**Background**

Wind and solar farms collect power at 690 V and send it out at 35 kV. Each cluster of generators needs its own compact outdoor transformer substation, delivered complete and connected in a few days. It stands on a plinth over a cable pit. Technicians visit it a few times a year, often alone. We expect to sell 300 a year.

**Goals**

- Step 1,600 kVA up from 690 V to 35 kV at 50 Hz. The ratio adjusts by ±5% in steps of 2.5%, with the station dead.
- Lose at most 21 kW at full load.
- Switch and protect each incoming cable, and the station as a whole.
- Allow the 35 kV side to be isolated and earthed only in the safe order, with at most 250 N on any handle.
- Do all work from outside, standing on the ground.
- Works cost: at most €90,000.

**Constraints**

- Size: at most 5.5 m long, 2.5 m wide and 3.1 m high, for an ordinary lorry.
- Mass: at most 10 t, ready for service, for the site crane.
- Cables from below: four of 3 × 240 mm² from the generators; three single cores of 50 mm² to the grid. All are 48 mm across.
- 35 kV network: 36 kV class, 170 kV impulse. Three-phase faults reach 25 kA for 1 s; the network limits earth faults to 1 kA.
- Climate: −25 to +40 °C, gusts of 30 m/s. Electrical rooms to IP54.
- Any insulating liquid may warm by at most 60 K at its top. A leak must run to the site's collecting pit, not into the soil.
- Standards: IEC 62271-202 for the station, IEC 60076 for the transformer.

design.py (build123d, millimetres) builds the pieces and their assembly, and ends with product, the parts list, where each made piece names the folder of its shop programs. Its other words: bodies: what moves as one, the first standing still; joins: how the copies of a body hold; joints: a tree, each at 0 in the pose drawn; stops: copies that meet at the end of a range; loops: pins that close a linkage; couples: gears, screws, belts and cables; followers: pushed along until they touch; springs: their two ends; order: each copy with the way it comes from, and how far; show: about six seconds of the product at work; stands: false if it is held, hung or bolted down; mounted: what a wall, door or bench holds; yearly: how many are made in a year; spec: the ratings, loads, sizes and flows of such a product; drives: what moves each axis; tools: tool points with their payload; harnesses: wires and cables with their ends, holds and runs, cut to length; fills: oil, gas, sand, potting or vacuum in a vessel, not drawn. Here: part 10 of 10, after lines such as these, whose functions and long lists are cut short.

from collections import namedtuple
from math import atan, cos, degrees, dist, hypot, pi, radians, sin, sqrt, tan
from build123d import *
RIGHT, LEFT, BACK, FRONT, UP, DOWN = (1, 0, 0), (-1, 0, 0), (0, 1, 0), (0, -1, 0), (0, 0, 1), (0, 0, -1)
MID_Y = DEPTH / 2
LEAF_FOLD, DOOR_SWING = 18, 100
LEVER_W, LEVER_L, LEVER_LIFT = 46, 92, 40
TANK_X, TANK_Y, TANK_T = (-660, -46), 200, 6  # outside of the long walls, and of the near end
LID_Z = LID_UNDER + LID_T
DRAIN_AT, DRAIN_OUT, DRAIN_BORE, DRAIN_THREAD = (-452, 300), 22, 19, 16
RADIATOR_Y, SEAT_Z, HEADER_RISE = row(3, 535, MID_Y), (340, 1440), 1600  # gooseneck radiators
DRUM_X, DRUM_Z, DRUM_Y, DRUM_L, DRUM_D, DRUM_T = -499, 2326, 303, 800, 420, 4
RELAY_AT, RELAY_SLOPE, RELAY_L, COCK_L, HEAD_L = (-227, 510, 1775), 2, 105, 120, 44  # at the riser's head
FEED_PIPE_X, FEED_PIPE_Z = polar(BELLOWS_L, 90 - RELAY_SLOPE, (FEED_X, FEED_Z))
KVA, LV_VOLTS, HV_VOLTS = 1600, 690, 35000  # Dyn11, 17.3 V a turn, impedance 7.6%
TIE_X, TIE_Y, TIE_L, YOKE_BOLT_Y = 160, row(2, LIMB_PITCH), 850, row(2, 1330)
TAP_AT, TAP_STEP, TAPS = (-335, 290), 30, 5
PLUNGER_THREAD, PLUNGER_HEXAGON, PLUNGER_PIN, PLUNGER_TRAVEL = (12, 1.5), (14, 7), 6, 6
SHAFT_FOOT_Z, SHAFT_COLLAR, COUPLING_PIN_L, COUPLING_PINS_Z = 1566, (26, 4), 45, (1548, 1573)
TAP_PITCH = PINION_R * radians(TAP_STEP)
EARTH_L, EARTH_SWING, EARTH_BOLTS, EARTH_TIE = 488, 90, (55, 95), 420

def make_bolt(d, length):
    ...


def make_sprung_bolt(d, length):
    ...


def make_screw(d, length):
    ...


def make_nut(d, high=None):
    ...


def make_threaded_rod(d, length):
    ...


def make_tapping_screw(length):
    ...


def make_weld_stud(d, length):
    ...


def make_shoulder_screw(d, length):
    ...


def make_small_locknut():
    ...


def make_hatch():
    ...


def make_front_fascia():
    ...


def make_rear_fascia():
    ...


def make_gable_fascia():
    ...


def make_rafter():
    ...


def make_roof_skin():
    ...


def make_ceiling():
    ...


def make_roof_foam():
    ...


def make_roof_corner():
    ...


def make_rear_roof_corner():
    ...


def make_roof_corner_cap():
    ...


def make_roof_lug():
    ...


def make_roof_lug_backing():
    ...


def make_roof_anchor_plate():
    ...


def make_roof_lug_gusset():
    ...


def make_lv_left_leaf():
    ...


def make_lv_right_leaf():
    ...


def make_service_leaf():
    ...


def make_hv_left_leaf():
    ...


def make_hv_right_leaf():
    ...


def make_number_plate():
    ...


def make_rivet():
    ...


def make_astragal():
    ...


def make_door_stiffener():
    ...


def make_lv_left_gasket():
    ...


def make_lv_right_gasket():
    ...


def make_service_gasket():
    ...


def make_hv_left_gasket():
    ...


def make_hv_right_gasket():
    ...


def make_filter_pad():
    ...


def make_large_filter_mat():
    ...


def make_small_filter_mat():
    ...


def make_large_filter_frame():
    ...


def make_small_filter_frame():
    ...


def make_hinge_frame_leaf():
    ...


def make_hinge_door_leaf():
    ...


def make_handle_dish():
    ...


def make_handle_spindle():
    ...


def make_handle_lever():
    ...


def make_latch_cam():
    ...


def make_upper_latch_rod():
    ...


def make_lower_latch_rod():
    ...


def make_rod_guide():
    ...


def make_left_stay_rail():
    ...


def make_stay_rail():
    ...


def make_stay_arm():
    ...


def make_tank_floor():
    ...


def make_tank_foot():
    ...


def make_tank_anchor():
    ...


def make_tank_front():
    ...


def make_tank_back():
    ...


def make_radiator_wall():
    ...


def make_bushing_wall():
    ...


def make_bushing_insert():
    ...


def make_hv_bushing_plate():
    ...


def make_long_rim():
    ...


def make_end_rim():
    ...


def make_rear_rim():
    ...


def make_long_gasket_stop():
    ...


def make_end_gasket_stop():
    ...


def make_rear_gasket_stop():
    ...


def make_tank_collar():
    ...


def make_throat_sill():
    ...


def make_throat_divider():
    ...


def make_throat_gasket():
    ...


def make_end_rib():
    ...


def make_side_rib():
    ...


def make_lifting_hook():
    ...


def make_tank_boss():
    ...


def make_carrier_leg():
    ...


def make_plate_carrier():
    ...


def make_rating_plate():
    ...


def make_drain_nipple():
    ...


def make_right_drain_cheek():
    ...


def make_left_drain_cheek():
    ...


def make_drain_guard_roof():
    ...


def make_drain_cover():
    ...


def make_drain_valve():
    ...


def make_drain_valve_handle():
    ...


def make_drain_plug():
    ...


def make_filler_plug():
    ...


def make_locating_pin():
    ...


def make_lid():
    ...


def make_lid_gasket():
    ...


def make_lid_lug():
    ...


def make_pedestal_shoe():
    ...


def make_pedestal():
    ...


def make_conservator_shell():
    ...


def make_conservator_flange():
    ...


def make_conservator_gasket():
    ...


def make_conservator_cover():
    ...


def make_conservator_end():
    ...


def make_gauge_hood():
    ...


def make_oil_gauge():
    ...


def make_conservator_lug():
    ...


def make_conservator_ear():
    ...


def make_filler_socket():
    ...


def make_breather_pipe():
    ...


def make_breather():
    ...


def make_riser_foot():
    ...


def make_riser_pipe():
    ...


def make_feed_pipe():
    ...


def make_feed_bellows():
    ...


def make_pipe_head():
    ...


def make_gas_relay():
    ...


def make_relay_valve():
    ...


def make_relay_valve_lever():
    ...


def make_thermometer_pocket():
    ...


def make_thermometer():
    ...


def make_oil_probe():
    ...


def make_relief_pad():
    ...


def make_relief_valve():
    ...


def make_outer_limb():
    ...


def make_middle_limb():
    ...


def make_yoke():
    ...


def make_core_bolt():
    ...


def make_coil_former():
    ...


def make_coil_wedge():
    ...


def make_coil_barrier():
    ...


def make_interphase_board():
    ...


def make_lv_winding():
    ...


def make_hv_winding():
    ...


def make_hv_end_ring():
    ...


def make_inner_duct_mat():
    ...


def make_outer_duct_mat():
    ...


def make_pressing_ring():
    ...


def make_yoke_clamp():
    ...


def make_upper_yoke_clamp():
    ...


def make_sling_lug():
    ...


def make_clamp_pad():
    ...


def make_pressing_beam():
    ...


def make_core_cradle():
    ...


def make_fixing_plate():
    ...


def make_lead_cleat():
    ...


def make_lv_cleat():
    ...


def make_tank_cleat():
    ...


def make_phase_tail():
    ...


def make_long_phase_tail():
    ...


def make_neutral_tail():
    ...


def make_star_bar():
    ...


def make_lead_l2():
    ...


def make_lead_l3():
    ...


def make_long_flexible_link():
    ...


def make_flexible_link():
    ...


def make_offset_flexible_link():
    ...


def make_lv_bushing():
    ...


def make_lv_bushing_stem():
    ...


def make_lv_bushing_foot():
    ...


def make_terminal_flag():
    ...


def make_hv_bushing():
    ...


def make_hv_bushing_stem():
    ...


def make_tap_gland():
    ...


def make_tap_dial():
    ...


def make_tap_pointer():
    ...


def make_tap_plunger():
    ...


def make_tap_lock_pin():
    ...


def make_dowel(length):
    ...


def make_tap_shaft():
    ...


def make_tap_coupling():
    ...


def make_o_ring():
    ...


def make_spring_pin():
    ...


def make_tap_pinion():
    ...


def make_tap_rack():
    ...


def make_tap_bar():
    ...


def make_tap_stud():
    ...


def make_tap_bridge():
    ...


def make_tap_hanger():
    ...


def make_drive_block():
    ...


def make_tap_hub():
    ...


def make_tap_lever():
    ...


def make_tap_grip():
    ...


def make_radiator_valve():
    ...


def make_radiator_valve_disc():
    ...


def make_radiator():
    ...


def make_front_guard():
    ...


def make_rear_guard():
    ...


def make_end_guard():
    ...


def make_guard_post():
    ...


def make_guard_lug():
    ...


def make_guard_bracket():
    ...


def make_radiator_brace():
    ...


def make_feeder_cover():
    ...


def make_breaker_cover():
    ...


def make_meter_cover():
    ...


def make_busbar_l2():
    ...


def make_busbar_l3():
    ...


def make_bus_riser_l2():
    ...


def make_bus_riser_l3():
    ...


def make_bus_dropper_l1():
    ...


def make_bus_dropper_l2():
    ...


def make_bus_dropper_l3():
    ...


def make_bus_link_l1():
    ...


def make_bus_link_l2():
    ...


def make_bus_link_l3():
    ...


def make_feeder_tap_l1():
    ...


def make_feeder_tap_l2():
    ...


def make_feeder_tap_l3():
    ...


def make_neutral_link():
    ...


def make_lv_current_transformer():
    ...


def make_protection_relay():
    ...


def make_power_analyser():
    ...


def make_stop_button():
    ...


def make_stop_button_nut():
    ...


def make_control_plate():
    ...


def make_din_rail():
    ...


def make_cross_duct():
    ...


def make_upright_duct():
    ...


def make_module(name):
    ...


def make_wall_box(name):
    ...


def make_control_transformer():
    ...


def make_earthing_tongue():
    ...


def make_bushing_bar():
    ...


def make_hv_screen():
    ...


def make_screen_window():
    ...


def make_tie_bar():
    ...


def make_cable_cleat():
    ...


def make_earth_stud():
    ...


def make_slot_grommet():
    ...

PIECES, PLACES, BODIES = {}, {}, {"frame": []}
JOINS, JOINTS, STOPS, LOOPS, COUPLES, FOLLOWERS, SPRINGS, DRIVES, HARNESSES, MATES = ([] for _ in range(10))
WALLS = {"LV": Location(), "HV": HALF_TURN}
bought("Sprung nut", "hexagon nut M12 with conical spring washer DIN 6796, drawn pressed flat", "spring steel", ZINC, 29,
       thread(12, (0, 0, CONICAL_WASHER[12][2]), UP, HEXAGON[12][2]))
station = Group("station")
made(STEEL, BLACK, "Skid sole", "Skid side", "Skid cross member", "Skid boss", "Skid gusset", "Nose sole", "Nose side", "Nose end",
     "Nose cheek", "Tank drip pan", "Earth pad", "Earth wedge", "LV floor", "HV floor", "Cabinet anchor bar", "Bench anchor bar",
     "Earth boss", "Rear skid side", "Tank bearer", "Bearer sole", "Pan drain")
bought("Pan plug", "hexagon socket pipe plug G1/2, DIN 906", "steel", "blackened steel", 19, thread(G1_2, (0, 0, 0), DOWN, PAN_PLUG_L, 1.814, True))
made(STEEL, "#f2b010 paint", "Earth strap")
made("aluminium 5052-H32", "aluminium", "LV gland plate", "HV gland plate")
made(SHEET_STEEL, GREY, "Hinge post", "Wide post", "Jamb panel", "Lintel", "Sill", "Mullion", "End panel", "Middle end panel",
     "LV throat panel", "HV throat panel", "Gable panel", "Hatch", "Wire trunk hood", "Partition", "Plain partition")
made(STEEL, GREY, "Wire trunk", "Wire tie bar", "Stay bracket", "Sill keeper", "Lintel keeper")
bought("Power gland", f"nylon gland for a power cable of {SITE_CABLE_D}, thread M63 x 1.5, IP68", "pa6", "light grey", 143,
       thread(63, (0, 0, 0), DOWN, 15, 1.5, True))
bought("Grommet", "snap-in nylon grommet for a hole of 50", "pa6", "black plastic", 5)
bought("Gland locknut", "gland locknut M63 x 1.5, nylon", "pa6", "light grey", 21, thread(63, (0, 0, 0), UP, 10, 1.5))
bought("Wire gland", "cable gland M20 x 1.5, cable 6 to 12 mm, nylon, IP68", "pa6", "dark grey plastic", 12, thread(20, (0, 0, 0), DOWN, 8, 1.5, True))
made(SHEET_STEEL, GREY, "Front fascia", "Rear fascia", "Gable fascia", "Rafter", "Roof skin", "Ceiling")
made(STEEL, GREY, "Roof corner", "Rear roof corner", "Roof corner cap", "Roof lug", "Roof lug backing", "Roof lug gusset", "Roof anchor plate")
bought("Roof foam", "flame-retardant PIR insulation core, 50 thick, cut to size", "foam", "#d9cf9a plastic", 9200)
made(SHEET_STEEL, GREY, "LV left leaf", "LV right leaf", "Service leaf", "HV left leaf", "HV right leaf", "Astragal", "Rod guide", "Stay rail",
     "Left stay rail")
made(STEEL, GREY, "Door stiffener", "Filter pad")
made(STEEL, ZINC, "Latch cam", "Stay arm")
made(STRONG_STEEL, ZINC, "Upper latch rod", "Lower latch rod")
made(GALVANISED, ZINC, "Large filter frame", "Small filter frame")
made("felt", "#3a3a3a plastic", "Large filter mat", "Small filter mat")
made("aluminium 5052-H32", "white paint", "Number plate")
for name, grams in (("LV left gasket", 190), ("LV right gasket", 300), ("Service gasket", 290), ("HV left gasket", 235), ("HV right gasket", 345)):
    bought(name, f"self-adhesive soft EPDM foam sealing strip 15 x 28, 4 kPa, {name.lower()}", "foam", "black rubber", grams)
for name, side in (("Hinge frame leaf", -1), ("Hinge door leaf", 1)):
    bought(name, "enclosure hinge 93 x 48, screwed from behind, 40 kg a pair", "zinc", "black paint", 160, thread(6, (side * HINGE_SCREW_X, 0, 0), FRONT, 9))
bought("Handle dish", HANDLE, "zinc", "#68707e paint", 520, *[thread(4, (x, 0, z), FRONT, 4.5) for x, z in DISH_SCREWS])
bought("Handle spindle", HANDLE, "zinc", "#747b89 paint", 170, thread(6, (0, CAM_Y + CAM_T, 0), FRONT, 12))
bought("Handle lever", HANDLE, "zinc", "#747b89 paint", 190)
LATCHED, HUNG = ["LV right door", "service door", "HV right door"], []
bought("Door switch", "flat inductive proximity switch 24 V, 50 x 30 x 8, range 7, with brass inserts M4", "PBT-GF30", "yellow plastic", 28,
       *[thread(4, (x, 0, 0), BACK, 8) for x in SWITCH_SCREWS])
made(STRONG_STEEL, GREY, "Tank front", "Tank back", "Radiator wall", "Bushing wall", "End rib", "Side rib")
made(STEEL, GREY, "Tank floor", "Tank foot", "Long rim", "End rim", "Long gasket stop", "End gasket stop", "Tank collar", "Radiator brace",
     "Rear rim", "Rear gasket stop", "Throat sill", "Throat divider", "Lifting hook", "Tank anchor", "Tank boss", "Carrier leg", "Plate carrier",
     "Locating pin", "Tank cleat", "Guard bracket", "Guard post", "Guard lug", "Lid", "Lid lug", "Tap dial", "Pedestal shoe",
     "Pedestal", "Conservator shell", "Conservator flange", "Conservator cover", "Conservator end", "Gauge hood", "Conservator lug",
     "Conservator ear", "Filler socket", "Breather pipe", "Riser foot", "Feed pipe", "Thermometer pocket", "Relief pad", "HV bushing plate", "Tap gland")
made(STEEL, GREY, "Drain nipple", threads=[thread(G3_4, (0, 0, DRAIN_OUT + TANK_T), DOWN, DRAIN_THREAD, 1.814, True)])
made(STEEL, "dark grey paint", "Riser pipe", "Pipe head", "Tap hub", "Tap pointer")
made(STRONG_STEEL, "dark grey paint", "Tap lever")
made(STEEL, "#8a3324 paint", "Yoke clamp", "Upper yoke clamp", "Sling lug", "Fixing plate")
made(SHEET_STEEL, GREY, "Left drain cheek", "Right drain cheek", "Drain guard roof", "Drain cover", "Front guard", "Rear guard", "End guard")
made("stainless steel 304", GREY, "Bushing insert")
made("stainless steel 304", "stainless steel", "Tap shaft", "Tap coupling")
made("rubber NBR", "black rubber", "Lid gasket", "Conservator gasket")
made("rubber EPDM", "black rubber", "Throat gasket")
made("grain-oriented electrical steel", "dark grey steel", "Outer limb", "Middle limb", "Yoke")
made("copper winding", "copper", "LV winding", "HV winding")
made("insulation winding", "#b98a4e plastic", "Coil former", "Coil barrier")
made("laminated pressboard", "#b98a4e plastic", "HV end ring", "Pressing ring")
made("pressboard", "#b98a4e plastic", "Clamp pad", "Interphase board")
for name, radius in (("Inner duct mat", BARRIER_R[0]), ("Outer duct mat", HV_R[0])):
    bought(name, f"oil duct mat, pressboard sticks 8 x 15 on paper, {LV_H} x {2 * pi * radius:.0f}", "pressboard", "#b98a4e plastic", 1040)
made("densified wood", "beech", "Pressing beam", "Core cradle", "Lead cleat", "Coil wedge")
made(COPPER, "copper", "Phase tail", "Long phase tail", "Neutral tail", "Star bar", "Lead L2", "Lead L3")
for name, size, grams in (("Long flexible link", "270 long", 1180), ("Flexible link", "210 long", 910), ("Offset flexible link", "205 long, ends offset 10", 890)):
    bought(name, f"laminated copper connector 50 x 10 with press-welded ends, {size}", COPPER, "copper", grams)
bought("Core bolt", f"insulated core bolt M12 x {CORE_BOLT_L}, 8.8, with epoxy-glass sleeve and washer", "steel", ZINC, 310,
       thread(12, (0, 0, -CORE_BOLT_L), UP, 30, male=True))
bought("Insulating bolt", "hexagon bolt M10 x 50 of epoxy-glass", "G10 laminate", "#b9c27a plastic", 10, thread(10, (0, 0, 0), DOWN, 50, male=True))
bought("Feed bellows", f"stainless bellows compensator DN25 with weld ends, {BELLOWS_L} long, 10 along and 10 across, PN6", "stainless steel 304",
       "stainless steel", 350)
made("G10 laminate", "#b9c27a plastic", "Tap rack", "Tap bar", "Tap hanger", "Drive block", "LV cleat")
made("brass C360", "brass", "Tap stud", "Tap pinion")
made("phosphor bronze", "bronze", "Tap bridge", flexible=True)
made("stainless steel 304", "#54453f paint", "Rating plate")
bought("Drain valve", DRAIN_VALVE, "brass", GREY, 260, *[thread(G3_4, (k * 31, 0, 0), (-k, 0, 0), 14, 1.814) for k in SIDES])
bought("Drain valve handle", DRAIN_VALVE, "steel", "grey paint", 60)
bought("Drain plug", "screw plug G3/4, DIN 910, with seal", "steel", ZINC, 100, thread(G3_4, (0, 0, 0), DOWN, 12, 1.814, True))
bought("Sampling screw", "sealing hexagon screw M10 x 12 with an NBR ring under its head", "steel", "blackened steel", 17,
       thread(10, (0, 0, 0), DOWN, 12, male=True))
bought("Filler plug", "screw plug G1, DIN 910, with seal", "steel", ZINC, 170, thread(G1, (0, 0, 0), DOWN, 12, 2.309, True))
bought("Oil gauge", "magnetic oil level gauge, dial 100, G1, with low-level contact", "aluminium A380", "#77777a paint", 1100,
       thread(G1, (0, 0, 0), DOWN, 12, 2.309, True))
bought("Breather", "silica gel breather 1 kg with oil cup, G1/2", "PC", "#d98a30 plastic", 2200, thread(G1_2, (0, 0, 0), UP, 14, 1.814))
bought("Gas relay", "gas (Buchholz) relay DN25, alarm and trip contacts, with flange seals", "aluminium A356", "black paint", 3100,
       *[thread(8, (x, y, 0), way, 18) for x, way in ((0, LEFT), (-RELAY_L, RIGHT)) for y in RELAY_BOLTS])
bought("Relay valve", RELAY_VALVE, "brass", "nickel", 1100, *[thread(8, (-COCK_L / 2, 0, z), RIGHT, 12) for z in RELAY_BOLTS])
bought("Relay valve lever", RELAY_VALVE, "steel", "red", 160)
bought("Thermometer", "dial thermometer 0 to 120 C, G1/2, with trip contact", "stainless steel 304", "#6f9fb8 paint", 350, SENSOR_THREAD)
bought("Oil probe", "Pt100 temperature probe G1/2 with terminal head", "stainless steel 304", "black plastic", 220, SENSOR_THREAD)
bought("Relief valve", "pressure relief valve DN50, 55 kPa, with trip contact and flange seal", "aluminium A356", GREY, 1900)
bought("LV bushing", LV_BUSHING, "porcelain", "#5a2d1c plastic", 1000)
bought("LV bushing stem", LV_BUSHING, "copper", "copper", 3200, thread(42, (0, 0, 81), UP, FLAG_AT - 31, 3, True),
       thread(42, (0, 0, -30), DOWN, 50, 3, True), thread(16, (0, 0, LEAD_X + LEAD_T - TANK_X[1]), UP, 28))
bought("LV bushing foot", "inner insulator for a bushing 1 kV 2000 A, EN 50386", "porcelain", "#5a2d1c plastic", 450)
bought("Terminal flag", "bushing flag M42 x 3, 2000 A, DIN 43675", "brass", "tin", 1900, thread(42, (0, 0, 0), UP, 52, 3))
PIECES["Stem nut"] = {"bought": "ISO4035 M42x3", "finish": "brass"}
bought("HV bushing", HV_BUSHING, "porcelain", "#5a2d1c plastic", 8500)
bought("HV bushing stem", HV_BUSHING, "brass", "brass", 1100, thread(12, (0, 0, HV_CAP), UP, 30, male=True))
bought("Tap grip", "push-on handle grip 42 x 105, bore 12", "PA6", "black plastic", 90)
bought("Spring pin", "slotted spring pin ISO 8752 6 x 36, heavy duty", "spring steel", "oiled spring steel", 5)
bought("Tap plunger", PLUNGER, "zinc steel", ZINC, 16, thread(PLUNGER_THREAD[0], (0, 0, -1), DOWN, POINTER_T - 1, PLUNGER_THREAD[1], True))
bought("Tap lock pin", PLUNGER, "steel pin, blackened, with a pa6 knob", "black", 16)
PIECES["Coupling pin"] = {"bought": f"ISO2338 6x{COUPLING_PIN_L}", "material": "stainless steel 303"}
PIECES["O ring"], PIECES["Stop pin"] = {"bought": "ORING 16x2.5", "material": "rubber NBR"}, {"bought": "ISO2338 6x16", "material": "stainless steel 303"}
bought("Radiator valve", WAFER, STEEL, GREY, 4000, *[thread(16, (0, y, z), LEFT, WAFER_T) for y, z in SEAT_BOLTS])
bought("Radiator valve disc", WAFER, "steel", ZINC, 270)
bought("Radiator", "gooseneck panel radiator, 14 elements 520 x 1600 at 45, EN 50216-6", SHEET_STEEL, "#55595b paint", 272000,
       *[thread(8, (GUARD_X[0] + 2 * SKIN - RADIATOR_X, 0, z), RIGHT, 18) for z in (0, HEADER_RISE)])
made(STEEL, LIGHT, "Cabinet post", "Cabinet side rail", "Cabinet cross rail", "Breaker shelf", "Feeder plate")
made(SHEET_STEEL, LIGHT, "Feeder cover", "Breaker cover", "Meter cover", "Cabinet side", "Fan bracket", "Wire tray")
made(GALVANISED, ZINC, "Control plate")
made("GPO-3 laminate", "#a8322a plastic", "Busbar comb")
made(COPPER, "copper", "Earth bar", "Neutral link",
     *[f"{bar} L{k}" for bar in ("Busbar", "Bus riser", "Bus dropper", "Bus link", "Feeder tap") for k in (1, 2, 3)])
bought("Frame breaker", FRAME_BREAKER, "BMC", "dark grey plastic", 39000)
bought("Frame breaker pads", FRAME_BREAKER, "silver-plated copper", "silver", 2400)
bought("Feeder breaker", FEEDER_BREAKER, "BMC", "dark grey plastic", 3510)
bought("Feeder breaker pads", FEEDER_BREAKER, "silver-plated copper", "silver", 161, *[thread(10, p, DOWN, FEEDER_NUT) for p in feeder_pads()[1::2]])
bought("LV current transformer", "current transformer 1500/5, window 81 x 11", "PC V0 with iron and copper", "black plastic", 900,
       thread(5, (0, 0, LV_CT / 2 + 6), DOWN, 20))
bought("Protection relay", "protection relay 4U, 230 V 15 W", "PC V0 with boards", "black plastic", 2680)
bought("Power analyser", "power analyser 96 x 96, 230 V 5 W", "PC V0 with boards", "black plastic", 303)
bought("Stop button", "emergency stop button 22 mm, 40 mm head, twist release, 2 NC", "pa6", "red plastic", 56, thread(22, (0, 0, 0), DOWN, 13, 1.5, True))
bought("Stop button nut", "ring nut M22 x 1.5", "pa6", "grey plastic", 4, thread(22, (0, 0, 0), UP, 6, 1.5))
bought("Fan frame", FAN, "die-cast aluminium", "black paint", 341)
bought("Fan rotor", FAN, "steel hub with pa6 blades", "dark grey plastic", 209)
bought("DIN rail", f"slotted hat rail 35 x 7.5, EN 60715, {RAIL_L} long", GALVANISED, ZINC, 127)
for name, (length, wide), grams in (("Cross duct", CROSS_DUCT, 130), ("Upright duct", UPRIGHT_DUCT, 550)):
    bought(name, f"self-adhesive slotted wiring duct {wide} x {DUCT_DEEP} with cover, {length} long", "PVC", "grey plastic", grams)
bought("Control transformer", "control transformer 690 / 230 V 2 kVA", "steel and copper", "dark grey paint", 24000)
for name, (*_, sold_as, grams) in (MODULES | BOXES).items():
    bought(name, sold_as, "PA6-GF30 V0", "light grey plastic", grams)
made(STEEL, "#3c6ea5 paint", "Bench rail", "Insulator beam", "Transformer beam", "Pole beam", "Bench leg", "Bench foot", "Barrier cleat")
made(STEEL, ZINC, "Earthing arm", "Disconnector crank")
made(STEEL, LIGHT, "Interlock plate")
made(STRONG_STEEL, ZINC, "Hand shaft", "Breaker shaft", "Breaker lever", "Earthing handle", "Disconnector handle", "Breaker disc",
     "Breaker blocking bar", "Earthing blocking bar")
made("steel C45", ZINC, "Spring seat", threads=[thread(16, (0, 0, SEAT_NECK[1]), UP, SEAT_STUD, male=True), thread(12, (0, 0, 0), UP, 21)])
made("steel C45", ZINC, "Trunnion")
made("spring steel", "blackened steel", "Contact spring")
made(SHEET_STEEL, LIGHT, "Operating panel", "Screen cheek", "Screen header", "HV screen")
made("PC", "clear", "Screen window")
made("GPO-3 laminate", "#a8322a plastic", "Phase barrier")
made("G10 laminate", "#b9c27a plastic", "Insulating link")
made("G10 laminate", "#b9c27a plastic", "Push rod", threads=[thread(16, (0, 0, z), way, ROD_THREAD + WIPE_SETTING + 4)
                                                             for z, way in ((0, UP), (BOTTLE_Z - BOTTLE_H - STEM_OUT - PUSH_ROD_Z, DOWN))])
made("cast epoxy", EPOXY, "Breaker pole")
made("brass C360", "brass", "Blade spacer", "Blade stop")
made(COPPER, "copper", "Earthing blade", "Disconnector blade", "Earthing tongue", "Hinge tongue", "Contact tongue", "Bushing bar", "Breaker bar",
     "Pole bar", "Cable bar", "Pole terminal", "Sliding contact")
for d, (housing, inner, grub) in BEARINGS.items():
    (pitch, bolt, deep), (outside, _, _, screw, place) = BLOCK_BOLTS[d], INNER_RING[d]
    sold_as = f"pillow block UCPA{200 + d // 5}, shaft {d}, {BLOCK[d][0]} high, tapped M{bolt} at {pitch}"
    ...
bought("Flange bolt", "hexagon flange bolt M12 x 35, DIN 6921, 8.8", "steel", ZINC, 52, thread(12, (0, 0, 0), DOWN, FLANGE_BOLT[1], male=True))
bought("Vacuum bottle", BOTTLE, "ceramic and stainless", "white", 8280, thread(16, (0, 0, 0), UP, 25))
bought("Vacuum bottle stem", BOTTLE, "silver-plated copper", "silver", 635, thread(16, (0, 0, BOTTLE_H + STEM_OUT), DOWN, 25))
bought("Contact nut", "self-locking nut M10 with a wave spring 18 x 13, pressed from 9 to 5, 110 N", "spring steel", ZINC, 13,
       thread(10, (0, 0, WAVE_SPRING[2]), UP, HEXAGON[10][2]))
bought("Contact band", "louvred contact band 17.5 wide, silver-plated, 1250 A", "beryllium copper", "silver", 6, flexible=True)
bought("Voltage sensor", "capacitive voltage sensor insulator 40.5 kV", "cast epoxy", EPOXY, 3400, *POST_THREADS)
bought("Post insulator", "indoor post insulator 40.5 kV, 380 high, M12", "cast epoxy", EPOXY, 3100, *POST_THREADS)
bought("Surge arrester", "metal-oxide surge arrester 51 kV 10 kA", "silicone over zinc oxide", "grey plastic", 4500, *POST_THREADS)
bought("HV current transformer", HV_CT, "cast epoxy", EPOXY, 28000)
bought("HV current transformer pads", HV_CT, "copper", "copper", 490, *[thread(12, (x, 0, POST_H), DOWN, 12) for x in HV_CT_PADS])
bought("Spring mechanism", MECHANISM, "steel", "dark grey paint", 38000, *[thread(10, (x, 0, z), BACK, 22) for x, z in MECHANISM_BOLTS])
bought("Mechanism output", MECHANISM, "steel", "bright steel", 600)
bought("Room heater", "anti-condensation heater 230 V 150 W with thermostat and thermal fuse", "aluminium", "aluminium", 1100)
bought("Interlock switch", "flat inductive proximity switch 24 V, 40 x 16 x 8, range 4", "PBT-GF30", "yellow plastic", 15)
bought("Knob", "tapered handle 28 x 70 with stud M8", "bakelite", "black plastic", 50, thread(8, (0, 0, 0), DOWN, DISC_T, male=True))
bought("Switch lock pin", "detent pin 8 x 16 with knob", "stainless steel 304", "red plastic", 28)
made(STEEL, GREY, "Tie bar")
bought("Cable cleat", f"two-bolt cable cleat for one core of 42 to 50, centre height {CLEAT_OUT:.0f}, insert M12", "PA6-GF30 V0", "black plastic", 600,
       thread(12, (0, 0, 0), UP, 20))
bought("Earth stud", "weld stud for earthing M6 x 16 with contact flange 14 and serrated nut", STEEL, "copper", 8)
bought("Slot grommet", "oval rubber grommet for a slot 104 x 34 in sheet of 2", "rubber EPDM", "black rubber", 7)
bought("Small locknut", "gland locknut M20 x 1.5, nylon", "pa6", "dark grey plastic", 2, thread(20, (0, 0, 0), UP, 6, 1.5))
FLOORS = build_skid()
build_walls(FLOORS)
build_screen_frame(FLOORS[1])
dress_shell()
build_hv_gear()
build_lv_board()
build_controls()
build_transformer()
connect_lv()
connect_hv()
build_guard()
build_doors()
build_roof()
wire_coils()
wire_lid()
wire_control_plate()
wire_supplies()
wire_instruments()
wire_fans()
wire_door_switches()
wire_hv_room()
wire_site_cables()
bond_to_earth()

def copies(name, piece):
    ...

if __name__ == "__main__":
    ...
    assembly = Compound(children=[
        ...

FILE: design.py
        *copies("Feeder tap L1", make_feeder_tap_l1()),  # Feeder tap L1
        *copies("Sprung bolt M10x20", make_sprung_bolt(10, 20)),  # Sprung bolt M10x20
        *copies("Busbar L2", make_busbar_l2()),  # Busbar L2
        *copies("Bus riser L2", make_bus_riser_l2()),  # Bus riser L2
        *copies("Feeder tap L2", make_feeder_tap_l2()),  # Feeder tap L2
        *copies("Busbar L3", make_busbar_l3()),  # Busbar L3
        *copies("Bus riser L3", make_bus_riser_l3()),  # Bus riser L3
        *copies("Feeder tap L3", make_feeder_tap_l3()),  # Feeder tap L3
        *copies("Meter cover", make_meter_cover()),  # Meter cover
        *copies("Protection relay", make_protection_relay()),  # Protection relay
        *copies("Power analyser", make_power_analyser()),  # Power analyser
        *copies("Stop button", make_stop_button()),  # Stop button
        *copies("Stop button nut", make_stop_button_nut()),  # Stop button nut
        *copies("Breaker cover", make_breaker_cover()),  # Breaker cover
        *copies("Feeder cover", make_feeder_cover()),  # Feeder cover
        *copies("Tapping screw 4.8x13", make_tapping_screw(13)),  # Tapping screw 4.8x13
        *copies("Bolt M8x25", make_bolt(8, 25)),  # Bolt M8x25
        *copies("Control plate", make_control_plate()),  # Control plate
        *copies("DIN rail", make_din_rail()),  # DIN rail
        *copies("End stop", make_module("End stop")),  # End stop

        *copies("Fuse switch", make_module("Fuse switch")),  # Fuse switch
        *copies("Surge protector", make_module("Surge protector")),  # Surge protector
        *copies("Miniature breaker", make_module("Miniature breaker")),  # Miniature breaker
        *copies("Power supply", make_module("Power supply")),  # Power supply
        *copies("Controller", make_module("Controller")),  # Controller
        *copies("Climate controller", make_module("Climate controller")),  # Climate controller
        *copies("Interface relay", make_module("Interface relay")),  # Interface relay
        *copies("Fibre box", make_module("Fibre box")),  # Fibre box
        *copies("Terminal strip", make_module("Terminal strip")),  # Terminal strip
        *copies("Cross duct", make_cross_duct()),  # Cross duct
        *copies("Upright duct", make_upright_duct()),  # Upright duct
        *copies("UPS", make_wall_box("UPS")),  # UPS
        *copies("Dehumidifier", make_wall_box("Dehumidifier")),  # Dehumidifier
        *copies("Control transformer", make_control_transformer()),  # Control transformer
        *copies("Tank floor", make_tank_floor()),  # Tank floor
        *copies("Locating pin", make_locating_pin()),  # Locating pin
        *copies("Tank foot", make_tank_foot()),  # Tank foot
        *copies("Tank anchor", make_tank_anchor()),  # Tank anchor
        *copies("Radiator wall", make_radiator_wall()),  # Radiator wall
        *copies("Bushing wall", make_bushing_wall()),  # Bushing wall
        *copies("Bushing insert", make_bushing_insert()),  # Bushing insert
        *copies("HV bushing plate", make_hv_bushing_plate()),  # HV bushing plate
        *copies("Tank front", make_tank_front()),  # Tank front
        *copies("Tank back", make_tank_back()),  # Tank back
        *copies("Tank cleat", make_tank_cleat()),  # Tank cleat
        *copies("Tank collar", make_tank_collar()),  # Tank collar
        *copies("Long rim", make_long_rim()),  # Long rim
        *copies("End rim", make_end_rim()),  # End rim
        *copies("Rear rim", make_rear_rim()),  # Rear rim
        *copies("Long gasket stop", make_long_gasket_stop()),  # Long gasket stop
        *copies("End gasket stop", make_end_gasket_stop()),  # End gasket stop
        *copies("Rear gasket stop", make_rear_gasket_stop()),  # Rear gasket stop
        *copies("Throat sill", make_throat_sill()),  # Throat sill
        *copies("Throat divider", make_throat_divider()),  # Throat divider
        *copies("Side rib", make_side_rib()),  # Side rib
        *copies("Radiator valve", make_radiator_valve()),  # Radiator valve
        *copies("Radiator valve disc", make_radiator_valve_disc()),  # Radiator valve disc
        *copies("End rib", make_end_rib()),  # End rib
        *copies("Lifting hook", make_lifting_hook()),  # Lifting hook
        *copies("Guard bracket", make_guard_bracket()),  # Guard bracket
        *copies("Tank boss", make_tank_boss()),  # Tank boss
        *copies("Carrier leg", make_carrier_leg()),  # Carrier leg
        *copies("Plate carrier", make_plate_carrier()),  # Plate carrier
        *copies("Drain nipple", make_drain_nipple()),  # Drain nipple
        *copies("Left drain cheek", make_left_drain_cheek()),  # Left drain cheek
        *copies("Right drain cheek", make_right_drain_cheek()),  # Right drain cheek
        *copies("Drain guard roof", make_drain_guard_roof()),  # Drain guard roof
        *copies("Weld stud M10x30", make_weld_stud(10, 30)),  # Weld stud M10x30
        *copies("Yoke", make_yoke()),  # Yoke
        *copies("Outer limb", make_outer_limb()),  # Outer limb
        *copies("Middle limb", make_middle_limb()),  # Middle limb
        *copies("Clamp pad", make_clamp_pad()),  # Clamp pad
        *copies("Yoke clamp", make_yoke_clamp()),  # Yoke clamp
        *copies("Pressing beam", make_pressing_beam()),  # Pressing beam
        *copies("Bolt M16x300", make_bolt(16, 300)),  # Bolt M16x300
        *copies("Core bolt", make_core_bolt()),  # Core bolt
        *copies("Core cradle", make_core_cradle()),  # Core cradle
        *copies("Sprung bolt M10x60", make_sprung_bolt(10, 60)),  # Sprung bolt M10x60
        *copies("Coil former", make_coil_former()),  # Coil former
        *copies("Phase tail", make_phase_tail()),  # Phase tail
        *copies("LV winding", make_lv_winding()),  # LV winding
        *copies("Neutral tail", make_neutral_tail()),  # Neutral tail
        *copies("Inner duct mat", make_inner_duct_mat()),  # Inner duct mat
        *copies("Coil barrier", make_coil_barrier()),  # Coil barrier
        *copies("Outer duct mat", make_outer_duct_mat()),  # Outer duct mat
        *copies("HV end ring", make_hv_end_ring()),  # HV end ring
        *copies("HV winding", make_hv_winding()),  # HV winding
        *copies("Long phase tail", make_long_phase_tail()),  # Long phase tail
        *copies("Pressing ring", make_pressing_ring()),  # Pressing ring
        *copies("Coil wedge", make_coil_wedge()),  # Coil wedge
        *copies("Interphase board", make_interphase_board()),  # Interphase board
        *copies("Upper yoke clamp", make_upper_yoke_clamp()),  # Upper yoke clamp
        *copies("Sling lug", make_sling_lug()),  # Sling lug
        *copies("Tie rod", make_threaded_rod(16, TIE_L)),  # Tie rod
        *copies("LV cleat", make_lv_cleat()),  # LV cleat
        *copies("Star bar", make_star_bar()),  # Star bar
        *copies("Lead L2", make_lead_l2()),  # Lead L2
        *copies("Lead L3", make_lead_l3()),  # Lead L3
        *copies("Long flexible link", make_long_flexible_link()),  # Long flexible link
        *copies("Flexible link", make_flexible_link()),  # Flexible link
        *copies("Offset flexible link", make_offset_flexible_link()),  # Offset flexible link
        *copies("Fixing plate", make_fixing_plate()),  # Fixing plate
        *copies("Lead cleat", make_lead_cleat()),  # Lead cleat
        *copies("Tap bar", make_tap_bar()),  # Tap bar
        *copies("Tap hanger", make_tap_hanger()),  # Tap hanger
        *copies("Drive block", make_drive_block()),  # Drive block
        *copies("Tap stud", make_tap_stud()),  # Tap stud
        *copies("Tap rack", make_tap_rack()),  # Tap rack
        *copies("Tap bridge", make_tap_bridge()),  # Tap bridge
        *copies("Screw M5x10", make_screw(5, 10)),  # Screw M5x10
        *copies("Tap pinion", make_tap_pinion()),  # Tap pinion
        *copies("Tap coupling", make_tap_coupling()),  # Tap coupling
        *copies("Coupling pin", make_dowel(COUPLING_PIN_L)),  # Coupling pin
        *copies("Insulating bolt", make_bolt(10, 50)),  # Insulating bolt
        *copies("LV bushing foot", make_lv_bushing_foot()),  # LV bushing foot
        *copies("Stem nut", make_nut(42)),  # Stem nut
        *copies("LV bushing", make_lv_bushing()),  # LV bushing
        *copies("LV bushing stem", make_lv_bushing_stem()),  # LV bushing stem
        *copies("Sprung bolt M16x40", make_sprung_bolt(16, 40)),  # Sprung bolt M16x40
        *copies("Terminal flag", make_terminal_flag()),  # Terminal flag
        *copies("HV bushing", make_hv_bushing()),  # HV bushing
        *copies("HV bushing stem", make_hv_bushing_stem()),  # HV bushing stem
        *copies("Nut M10", make_nut(10)),  # Nut M10
        *copies("Lid", make_lid()),  # Lid
        *copies("Lid lug", make_lid_lug()),  # Lid lug
        *copies("Riser foot", make_riser_foot()),  # Riser foot
        *copies("Riser pipe", make_riser_pipe()),  # Riser pipe
        *copies("Pipe head", make_pipe_head()),  # Pipe head
        *copies("Thermometer pocket", make_thermometer_pocket()),  # Thermometer pocket
        *copies("Relief pad", make_relief_pad()),  # Relief pad
        *copies("Tap gland", make_tap_gland()),  # Tap gland
        *copies("Tap dial", make_tap_dial()),  # Tap dial
        *copies("Stop pin", make_dowel(16)),  # Stop pin
        *copies("Tap shaft", make_tap_shaft()),  # Tap shaft
        *copies("O ring", make_o_ring()),  # O ring
        *copies("Tap hub", make_tap_hub()),  # Tap hub
        *copies("Tap pointer", make_tap_pointer()),  # Tap pointer
        *copies("Tap lever", make_tap_lever()),  # Tap lever
        *copies("Tap grip", make_tap_grip()),  # Tap grip
        *copies("Spring pin", make_spring_pin()),  # Spring pin
        *copies("Tap plunger", make_tap_plunger()),  # Tap plunger
        *copies("Tap lock pin", make_tap_lock_pin()),  # Tap lock pin
        *copies("Lid gasket", make_lid_gasket()),  # Lid gasket
        *copies("Bolt M10x55", make_bolt(10, 55)),  # Bolt M10x55
        *copies("Conservator shell", make_conservator_shell()),  # Conservator shell
        *copies("Conservator flange", make_conservator_flange()),  # Conservator flange
        *copies("Conservator end", make_conservator_end()),  # Conservator end
        *copies("Conservator lug", make_conservator_lug()),  # Conservator lug
        *copies("Conservator ear", make_conservator_ear()),  # Conservator ear
        *copies("Pedestal", make_pedestal()),  # Pedestal
        *copies("Pedestal shoe", make_pedestal_shoe()),  # Pedestal shoe
        *copies("Radiator brace", make_radiator_brace()),  # Radiator brace
        *copies("Feed pipe", make_feed_pipe()),  # Feed pipe
        *copies("Feed bellows", make_feed_bellows()),  # Feed bellows
        *copies("Filler socket", make_filler_socket()),  # Filler socket
        *copies("Breather pipe", make_breather_pipe()),  # Breather pipe
        *copies("Conservator gasket", make_conservator_gasket()),  # Conservator gasket
        *copies("Conservator cover", make_conservator_cover()),  # Conservator cover
        *copies("Gauge hood", make_gauge_hood()),  # Gauge hood
        *copies("Bolt M10x20", make_bolt(10, 20)),  # Bolt M10x20
        *copies("Oil gauge", make_oil_gauge()),  # Oil gauge
        *copies("Filler plug", make_filler_plug()),  # Filler plug
        *copies("Breather", make_breather()),  # Breather
        *copies("Drain valve", make_drain_valve()),  # Drain valve
        *copies("Drain valve handle", make_drain_valve_handle()),  # Drain valve handle
        *copies("Drain plug", make_drain_plug()),  # Drain plug
        *copies("Gas relay", make_gas_relay()),  # Gas relay
        *copies("Relay valve", make_relay_valve()),  # Relay valve
        *copies("Relay valve lever", make_relay_valve_lever()),  # Relay valve lever
        *copies("Bolt M8x55", make_bolt(8, 55)),  # Bolt M8x55
        *copies("Thermometer", make_thermometer()),  # Thermometer
        *copies("Oil probe", make_oil_probe()),  # Oil probe
        *copies("Relief valve", make_relief_valve()),  # Relief valve
        *copies("Radiator", make_radiator()),  # Radiator
        *copies("Bolt M16x45", make_bolt(16, 45)),  # Bolt M16x45
        *copies("Rating plate", make_rating_plate()),  # Rating plate
        *copies("Sampling screw", make_bolt(10, 12)),  # Sampling screw
        *copies("Bolt M10x12", make_bolt(10, 12)),  # Bolt M10x12
        *copies("Drain cover", make_drain_cover()),  # Drain cover
        *copies("Throat gasket", make_throat_gasket()),  # Throat gasket
        *copies("Neutral link", make_neutral_link()),  # Neutral link
        *copies("Bus link L3", make_bus_link_l3()),  # Bus link L3
        *copies("LV current transformer", make_lv_current_transformer()),  # LV current transformer
        *copies("Bus dropper L3", make_bus_dropper_l3()),  # Bus dropper L3
        *copies("Bus link L2", make_bus_link_l2()),  # Bus link L2
        *copies("Bus dropper L2", make_bus_dropper_l2()),  # Bus dropper L2
        *copies("Bus link L1", make_bus_link_l1()),  # Bus link L1
        *copies("Bus dropper L1", make_bus_dropper_l1()),  # Bus dropper L1
        *copies("Bushing bar", make_bushing_bar()),  # Bushing bar
        *copies("Earthing tongue", make_earthing_tongue()),  # Earthing tongue
        *copies("HV screen", make_hv_screen()),  # HV screen
        *copies("Screen window", make_screen_window()),  # Screen window
        *copies("Screw M4x6", make_screw(4, 6)),  # Screw M4x6
        *copies("End guard", make_end_guard()),  # End guard
        *copies("Guard post", make_guard_post()),  # Guard post
        *copies("Guard lug", make_guard_lug()),  # Guard lug
        *copies("Bolt M10x35", make_bolt(10, 35)),  # Bolt M10x35
        *copies("Front guard", make_front_guard()),  # Front guard
        *copies("Rear guard", make_rear_guard()),  # Rear guard
        *copies("LV left leaf", make_lv_left_leaf()),  # LV left leaf
        *copies("Door stiffener", make_door_stiffener()),  # Door stiffener
        *copies("Left stay rail", make_left_stay_rail()),  # Left stay rail
        *copies("Astragal", make_astragal()),  # Astragal
        *copies("Filter pad", make_filter_pad()),  # Filter pad
        *copies("Large filter mat", make_large_filter_mat()),  # Large filter mat
        *copies("Large filter frame", make_large_filter_frame()),  # Large filter frame
        *copies("Number plate", make_number_plate()),  # Number plate
        *copies("Rivet", make_rivet()),  # Rivet
        *copies("LV left gasket", make_lv_left_gasket()),  # LV left gasket
        *copies("Hinge door leaf", make_hinge_door_leaf()),  # Hinge door leaf
        *copies("Hinge frame leaf", make_hinge_frame_leaf()),  # Hinge frame leaf
        *copies("Stay arm", make_stay_arm()),  # Stay arm
        *copies("Shoulder screw 8x8", make_shoulder_screw(8, 8)),  # Shoulder screw 8x8
        *copies("LV right leaf", make_lv_right_leaf()),  # LV right leaf
        *copies("Stay rail", make_stay_rail()),  # Stay rail
        *copies("Rod guide", make_rod_guide()),  # Rod guide
        *copies("Small filter mat", make_small_filter_mat()),  # Small filter mat
        *copies("Small filter frame", make_small_filter_frame()),  # Small filter frame
        *copies("LV right gasket", make_lv_right_gasket()),  # LV right gasket
        *copies("Handle dish", make_handle_dish()),  # Handle dish
        *copies("Handle spindle", make_handle_spindle()),  # Handle spindle
        *copies("Handle lever", make_handle_lever()),  # Handle lever
        *copies("Latch cam", make_latch_cam()),  # Latch cam
        *copies("Upper latch rod", make_upper_latch_rod()),  # Upper latch rod
        *copies("Shoulder screw 6x6", make_shoulder_screw(6, 6)),  # Shoulder screw 6x6
        *copies("Lower latch rod", make_lower_latch_rod()),  # Lower latch rod
        *copies("HV left leaf", make_hv_left_leaf()),  # HV left leaf
        *copies("HV left gasket", make_hv_left_gasket()),  # HV left gasket
        *copies("HV right leaf", make_hv_right_leaf()),  # HV right leaf
        *copies("HV right gasket", make_hv_right_gasket()),  # HV right gasket
        *copies("Service leaf", make_service_leaf()),  # Service leaf
        *copies("Service gasket", make_service_gasket()),  # Service gasket
        *copies("Front fascia", make_front_fascia()),  # Front fascia
        *copies("Gable fascia", make_gable_fascia()),  # Gable fascia
        *copies("Rear fascia", make_rear_fascia()),  # Rear fascia
        *copies("Roof corner", make_roof_corner()),  # Roof corner
        *copies("Rear roof corner", make_rear_roof_corner()),  # Rear roof corner
        *copies("Roof corner cap", make_roof_corner_cap()),  # Roof corner cap
        *copies("Roof lug backing", make_roof_lug_backing()),  # Roof lug backing
        *copies("Roof anchor plate", make_roof_anchor_plate()),  # Roof anchor plate
        *copies("Ceiling", make_ceiling()),  # Ceiling
        *copies("Roof foam", make_roof_foam()),  # Roof foam
        *copies("Rafter", make_rafter()),  # Rafter
        *copies("Roof skin", make_roof_skin()),  # Roof skin
        *copies("Roof lug", make_roof_lug()),  # Roof lug
        *copies("Roof lug gusset", make_roof_lug_gusset()),  # Roof lug gusset
        *copies("Hatch", make_hatch()),  # Hatch
        *copies("Tie bar", make_tie_bar()),  # Tie bar
        *copies("Cable cleat", make_cable_cleat()),  # Cable cleat
        *copies("Earth stud", make_earth_stud()),  # Earth stud
        *copies("Slot grommet", make_slot_grommet()),  # Slot grommet
        *copies("Small locknut", make_small_locknut()),  # Small locknut
        *copies("Power terminal strip", make_module("Power terminal strip")),  # Power terminal strip
    ])

ISOLATING = next(j["after"] for j in JOINTS if j["name"] == "earthing switch")  # the switching order that the blocking bars enforce
SHOW = [({f"{door} lever": LEVER_LIFT for door in LATCHED}, 0.3), ({f"{door} handle": 90 for door in LATCHED}, 0.3),
        ({door: DOOR_SWING for door in LATCHED}, 0.9), ({f"{side} left door": DOOR_SWING for side in WALLS}, 0.9),
        ({"fan 1": 720, "fan 2": 720}, 0.4), *[({name: value}, 0.3) for name, value in ISOLATING.items()],
        ({"earthing switch": EARTH_SWING}, 0.6), ({"tap lock pin": PLUNGER_TRAVEL}, 0.2), ({"tap switch": (TAPS - 1) * TAP_STEP}, 0.8)]
OIL = {"of": "mineral oil", "bar": 0.55}

product = {
    "name": "Box-type transformer substation 1600 kVA, 0.69 / 35 kV",
    "yearly": 300,
    "pieces": PIECES,
    "bodies": BODIES,
    "joins": JOINS,
    "joints": JOINTS,
    "stops": STOPS,
    "loops": LOOPS,
    "couples": COUPLES,
    "followers": FOLLOWERS,
    "springs": SPRINGS,
    "drives": DRIVES,
    # Supplies:
    #   690 V, 1339 A: site cables, four feeder breakers, busbars, frame breaker, LV bushings, LV windings in star
    #   35 kV, 26.4 A: HV windings in delta, HV bushings, current transformers, vacuum breaker, disconnector, grid cables
    #   690 V, 2.9 A: busbar taps, fuse switch F1, surge protector F2, power terminals X2, control transformer and the analyser's voltage inputs
    #   230 V, 8.7 A: control transformer of 2 kVA, breakers Q1 (UPS G1), Q2 (climate controller A2) and Q3 (spring motor)
    #   24 V, 5 A: rail power supply G2, for the controller A1 and, behind a fuse of 1 A in the signal terminals X1, for all contacts in the field
    # Loads and inputs:
    #   protection relay, analyser, trip and closing coils, rail power supply: 230 V from the UPS
    #   fans, dehumidifier and room heater: 230 V, under the climate controller
    #   gas relay with the level gauge, relief valve, thermometer, oil probe: four conduits to the wire trunk, and on to X1
    #   voltage sensors, door switches, interlock switch and the breaker's contacts: X1; HV current transformers: test terminals in X2
    #   LV current transformers, frame breaker and stop button: straight to the instruments on the meter cover
    "harnesses": [harness.finished() for harness in HARNESSES],
    "order": station.steps,
    "fills": [{"in": "Tank floor-1", "of": "mineral oil", "litres": 1150}],
    "stands": False,
    "mounted": ["Skid sole-1", "Skid sole-2", "Nose sole-1", "Nose sole-2"],
    "show": [{"move": move, "seconds": seconds} for move, seconds in SHOW],
    "spec": {
        "volts": HV_VOLTS, "amps": 26.4, "hz": 50, "ka": 31.5, "bil_kv": 200, "watts_lost": 18300, "cooling": "ONAN", "ip": "IP54",
        "grams": 8450000,
        "hot": {"Room heater-1": 80},
        "mates": MATES,
        "swap": {"pull": UP, "grip": "Skid boss-1", "release": "plinth welds, anchor bolt and site cables", "live": False, "tools": True},
        "flows": [{**OIL, "in": (*RELAY_AT[:2], LID_Z), "out": (FEED_PIPE_X, RELAY_AT[1], DRUM_Z - DRUM_D / 2),
                   "open": {"relay valve": 0}, "shut": {"relay valve": 90}, "bore": 24},
                  {**OIL, "in": (TANK_X[0], MID_Y, SEAT_Z[1]), "out": (TANK_X[0], MID_Y, SEAT_Z[0])},
                  {**OIL, "in": (DRAIN_AT[0], TANK_Y, DRAIN_AT[1]), "out": (DRAIN_AT[0], TANK_Y - DRAIN_OUT - 35, DRAIN_AT[1]),
                   "open": {"drain valve": 90}, "shut": {"drain valve": 0}, "bore": DRAIN_BORE}],
        "work": [{"drive": "tap switch", "by": "hand", "out": "tap rack", "travel": (TAPS - 1) * TAP_PITCH, "newtons": 30}],
    },
}
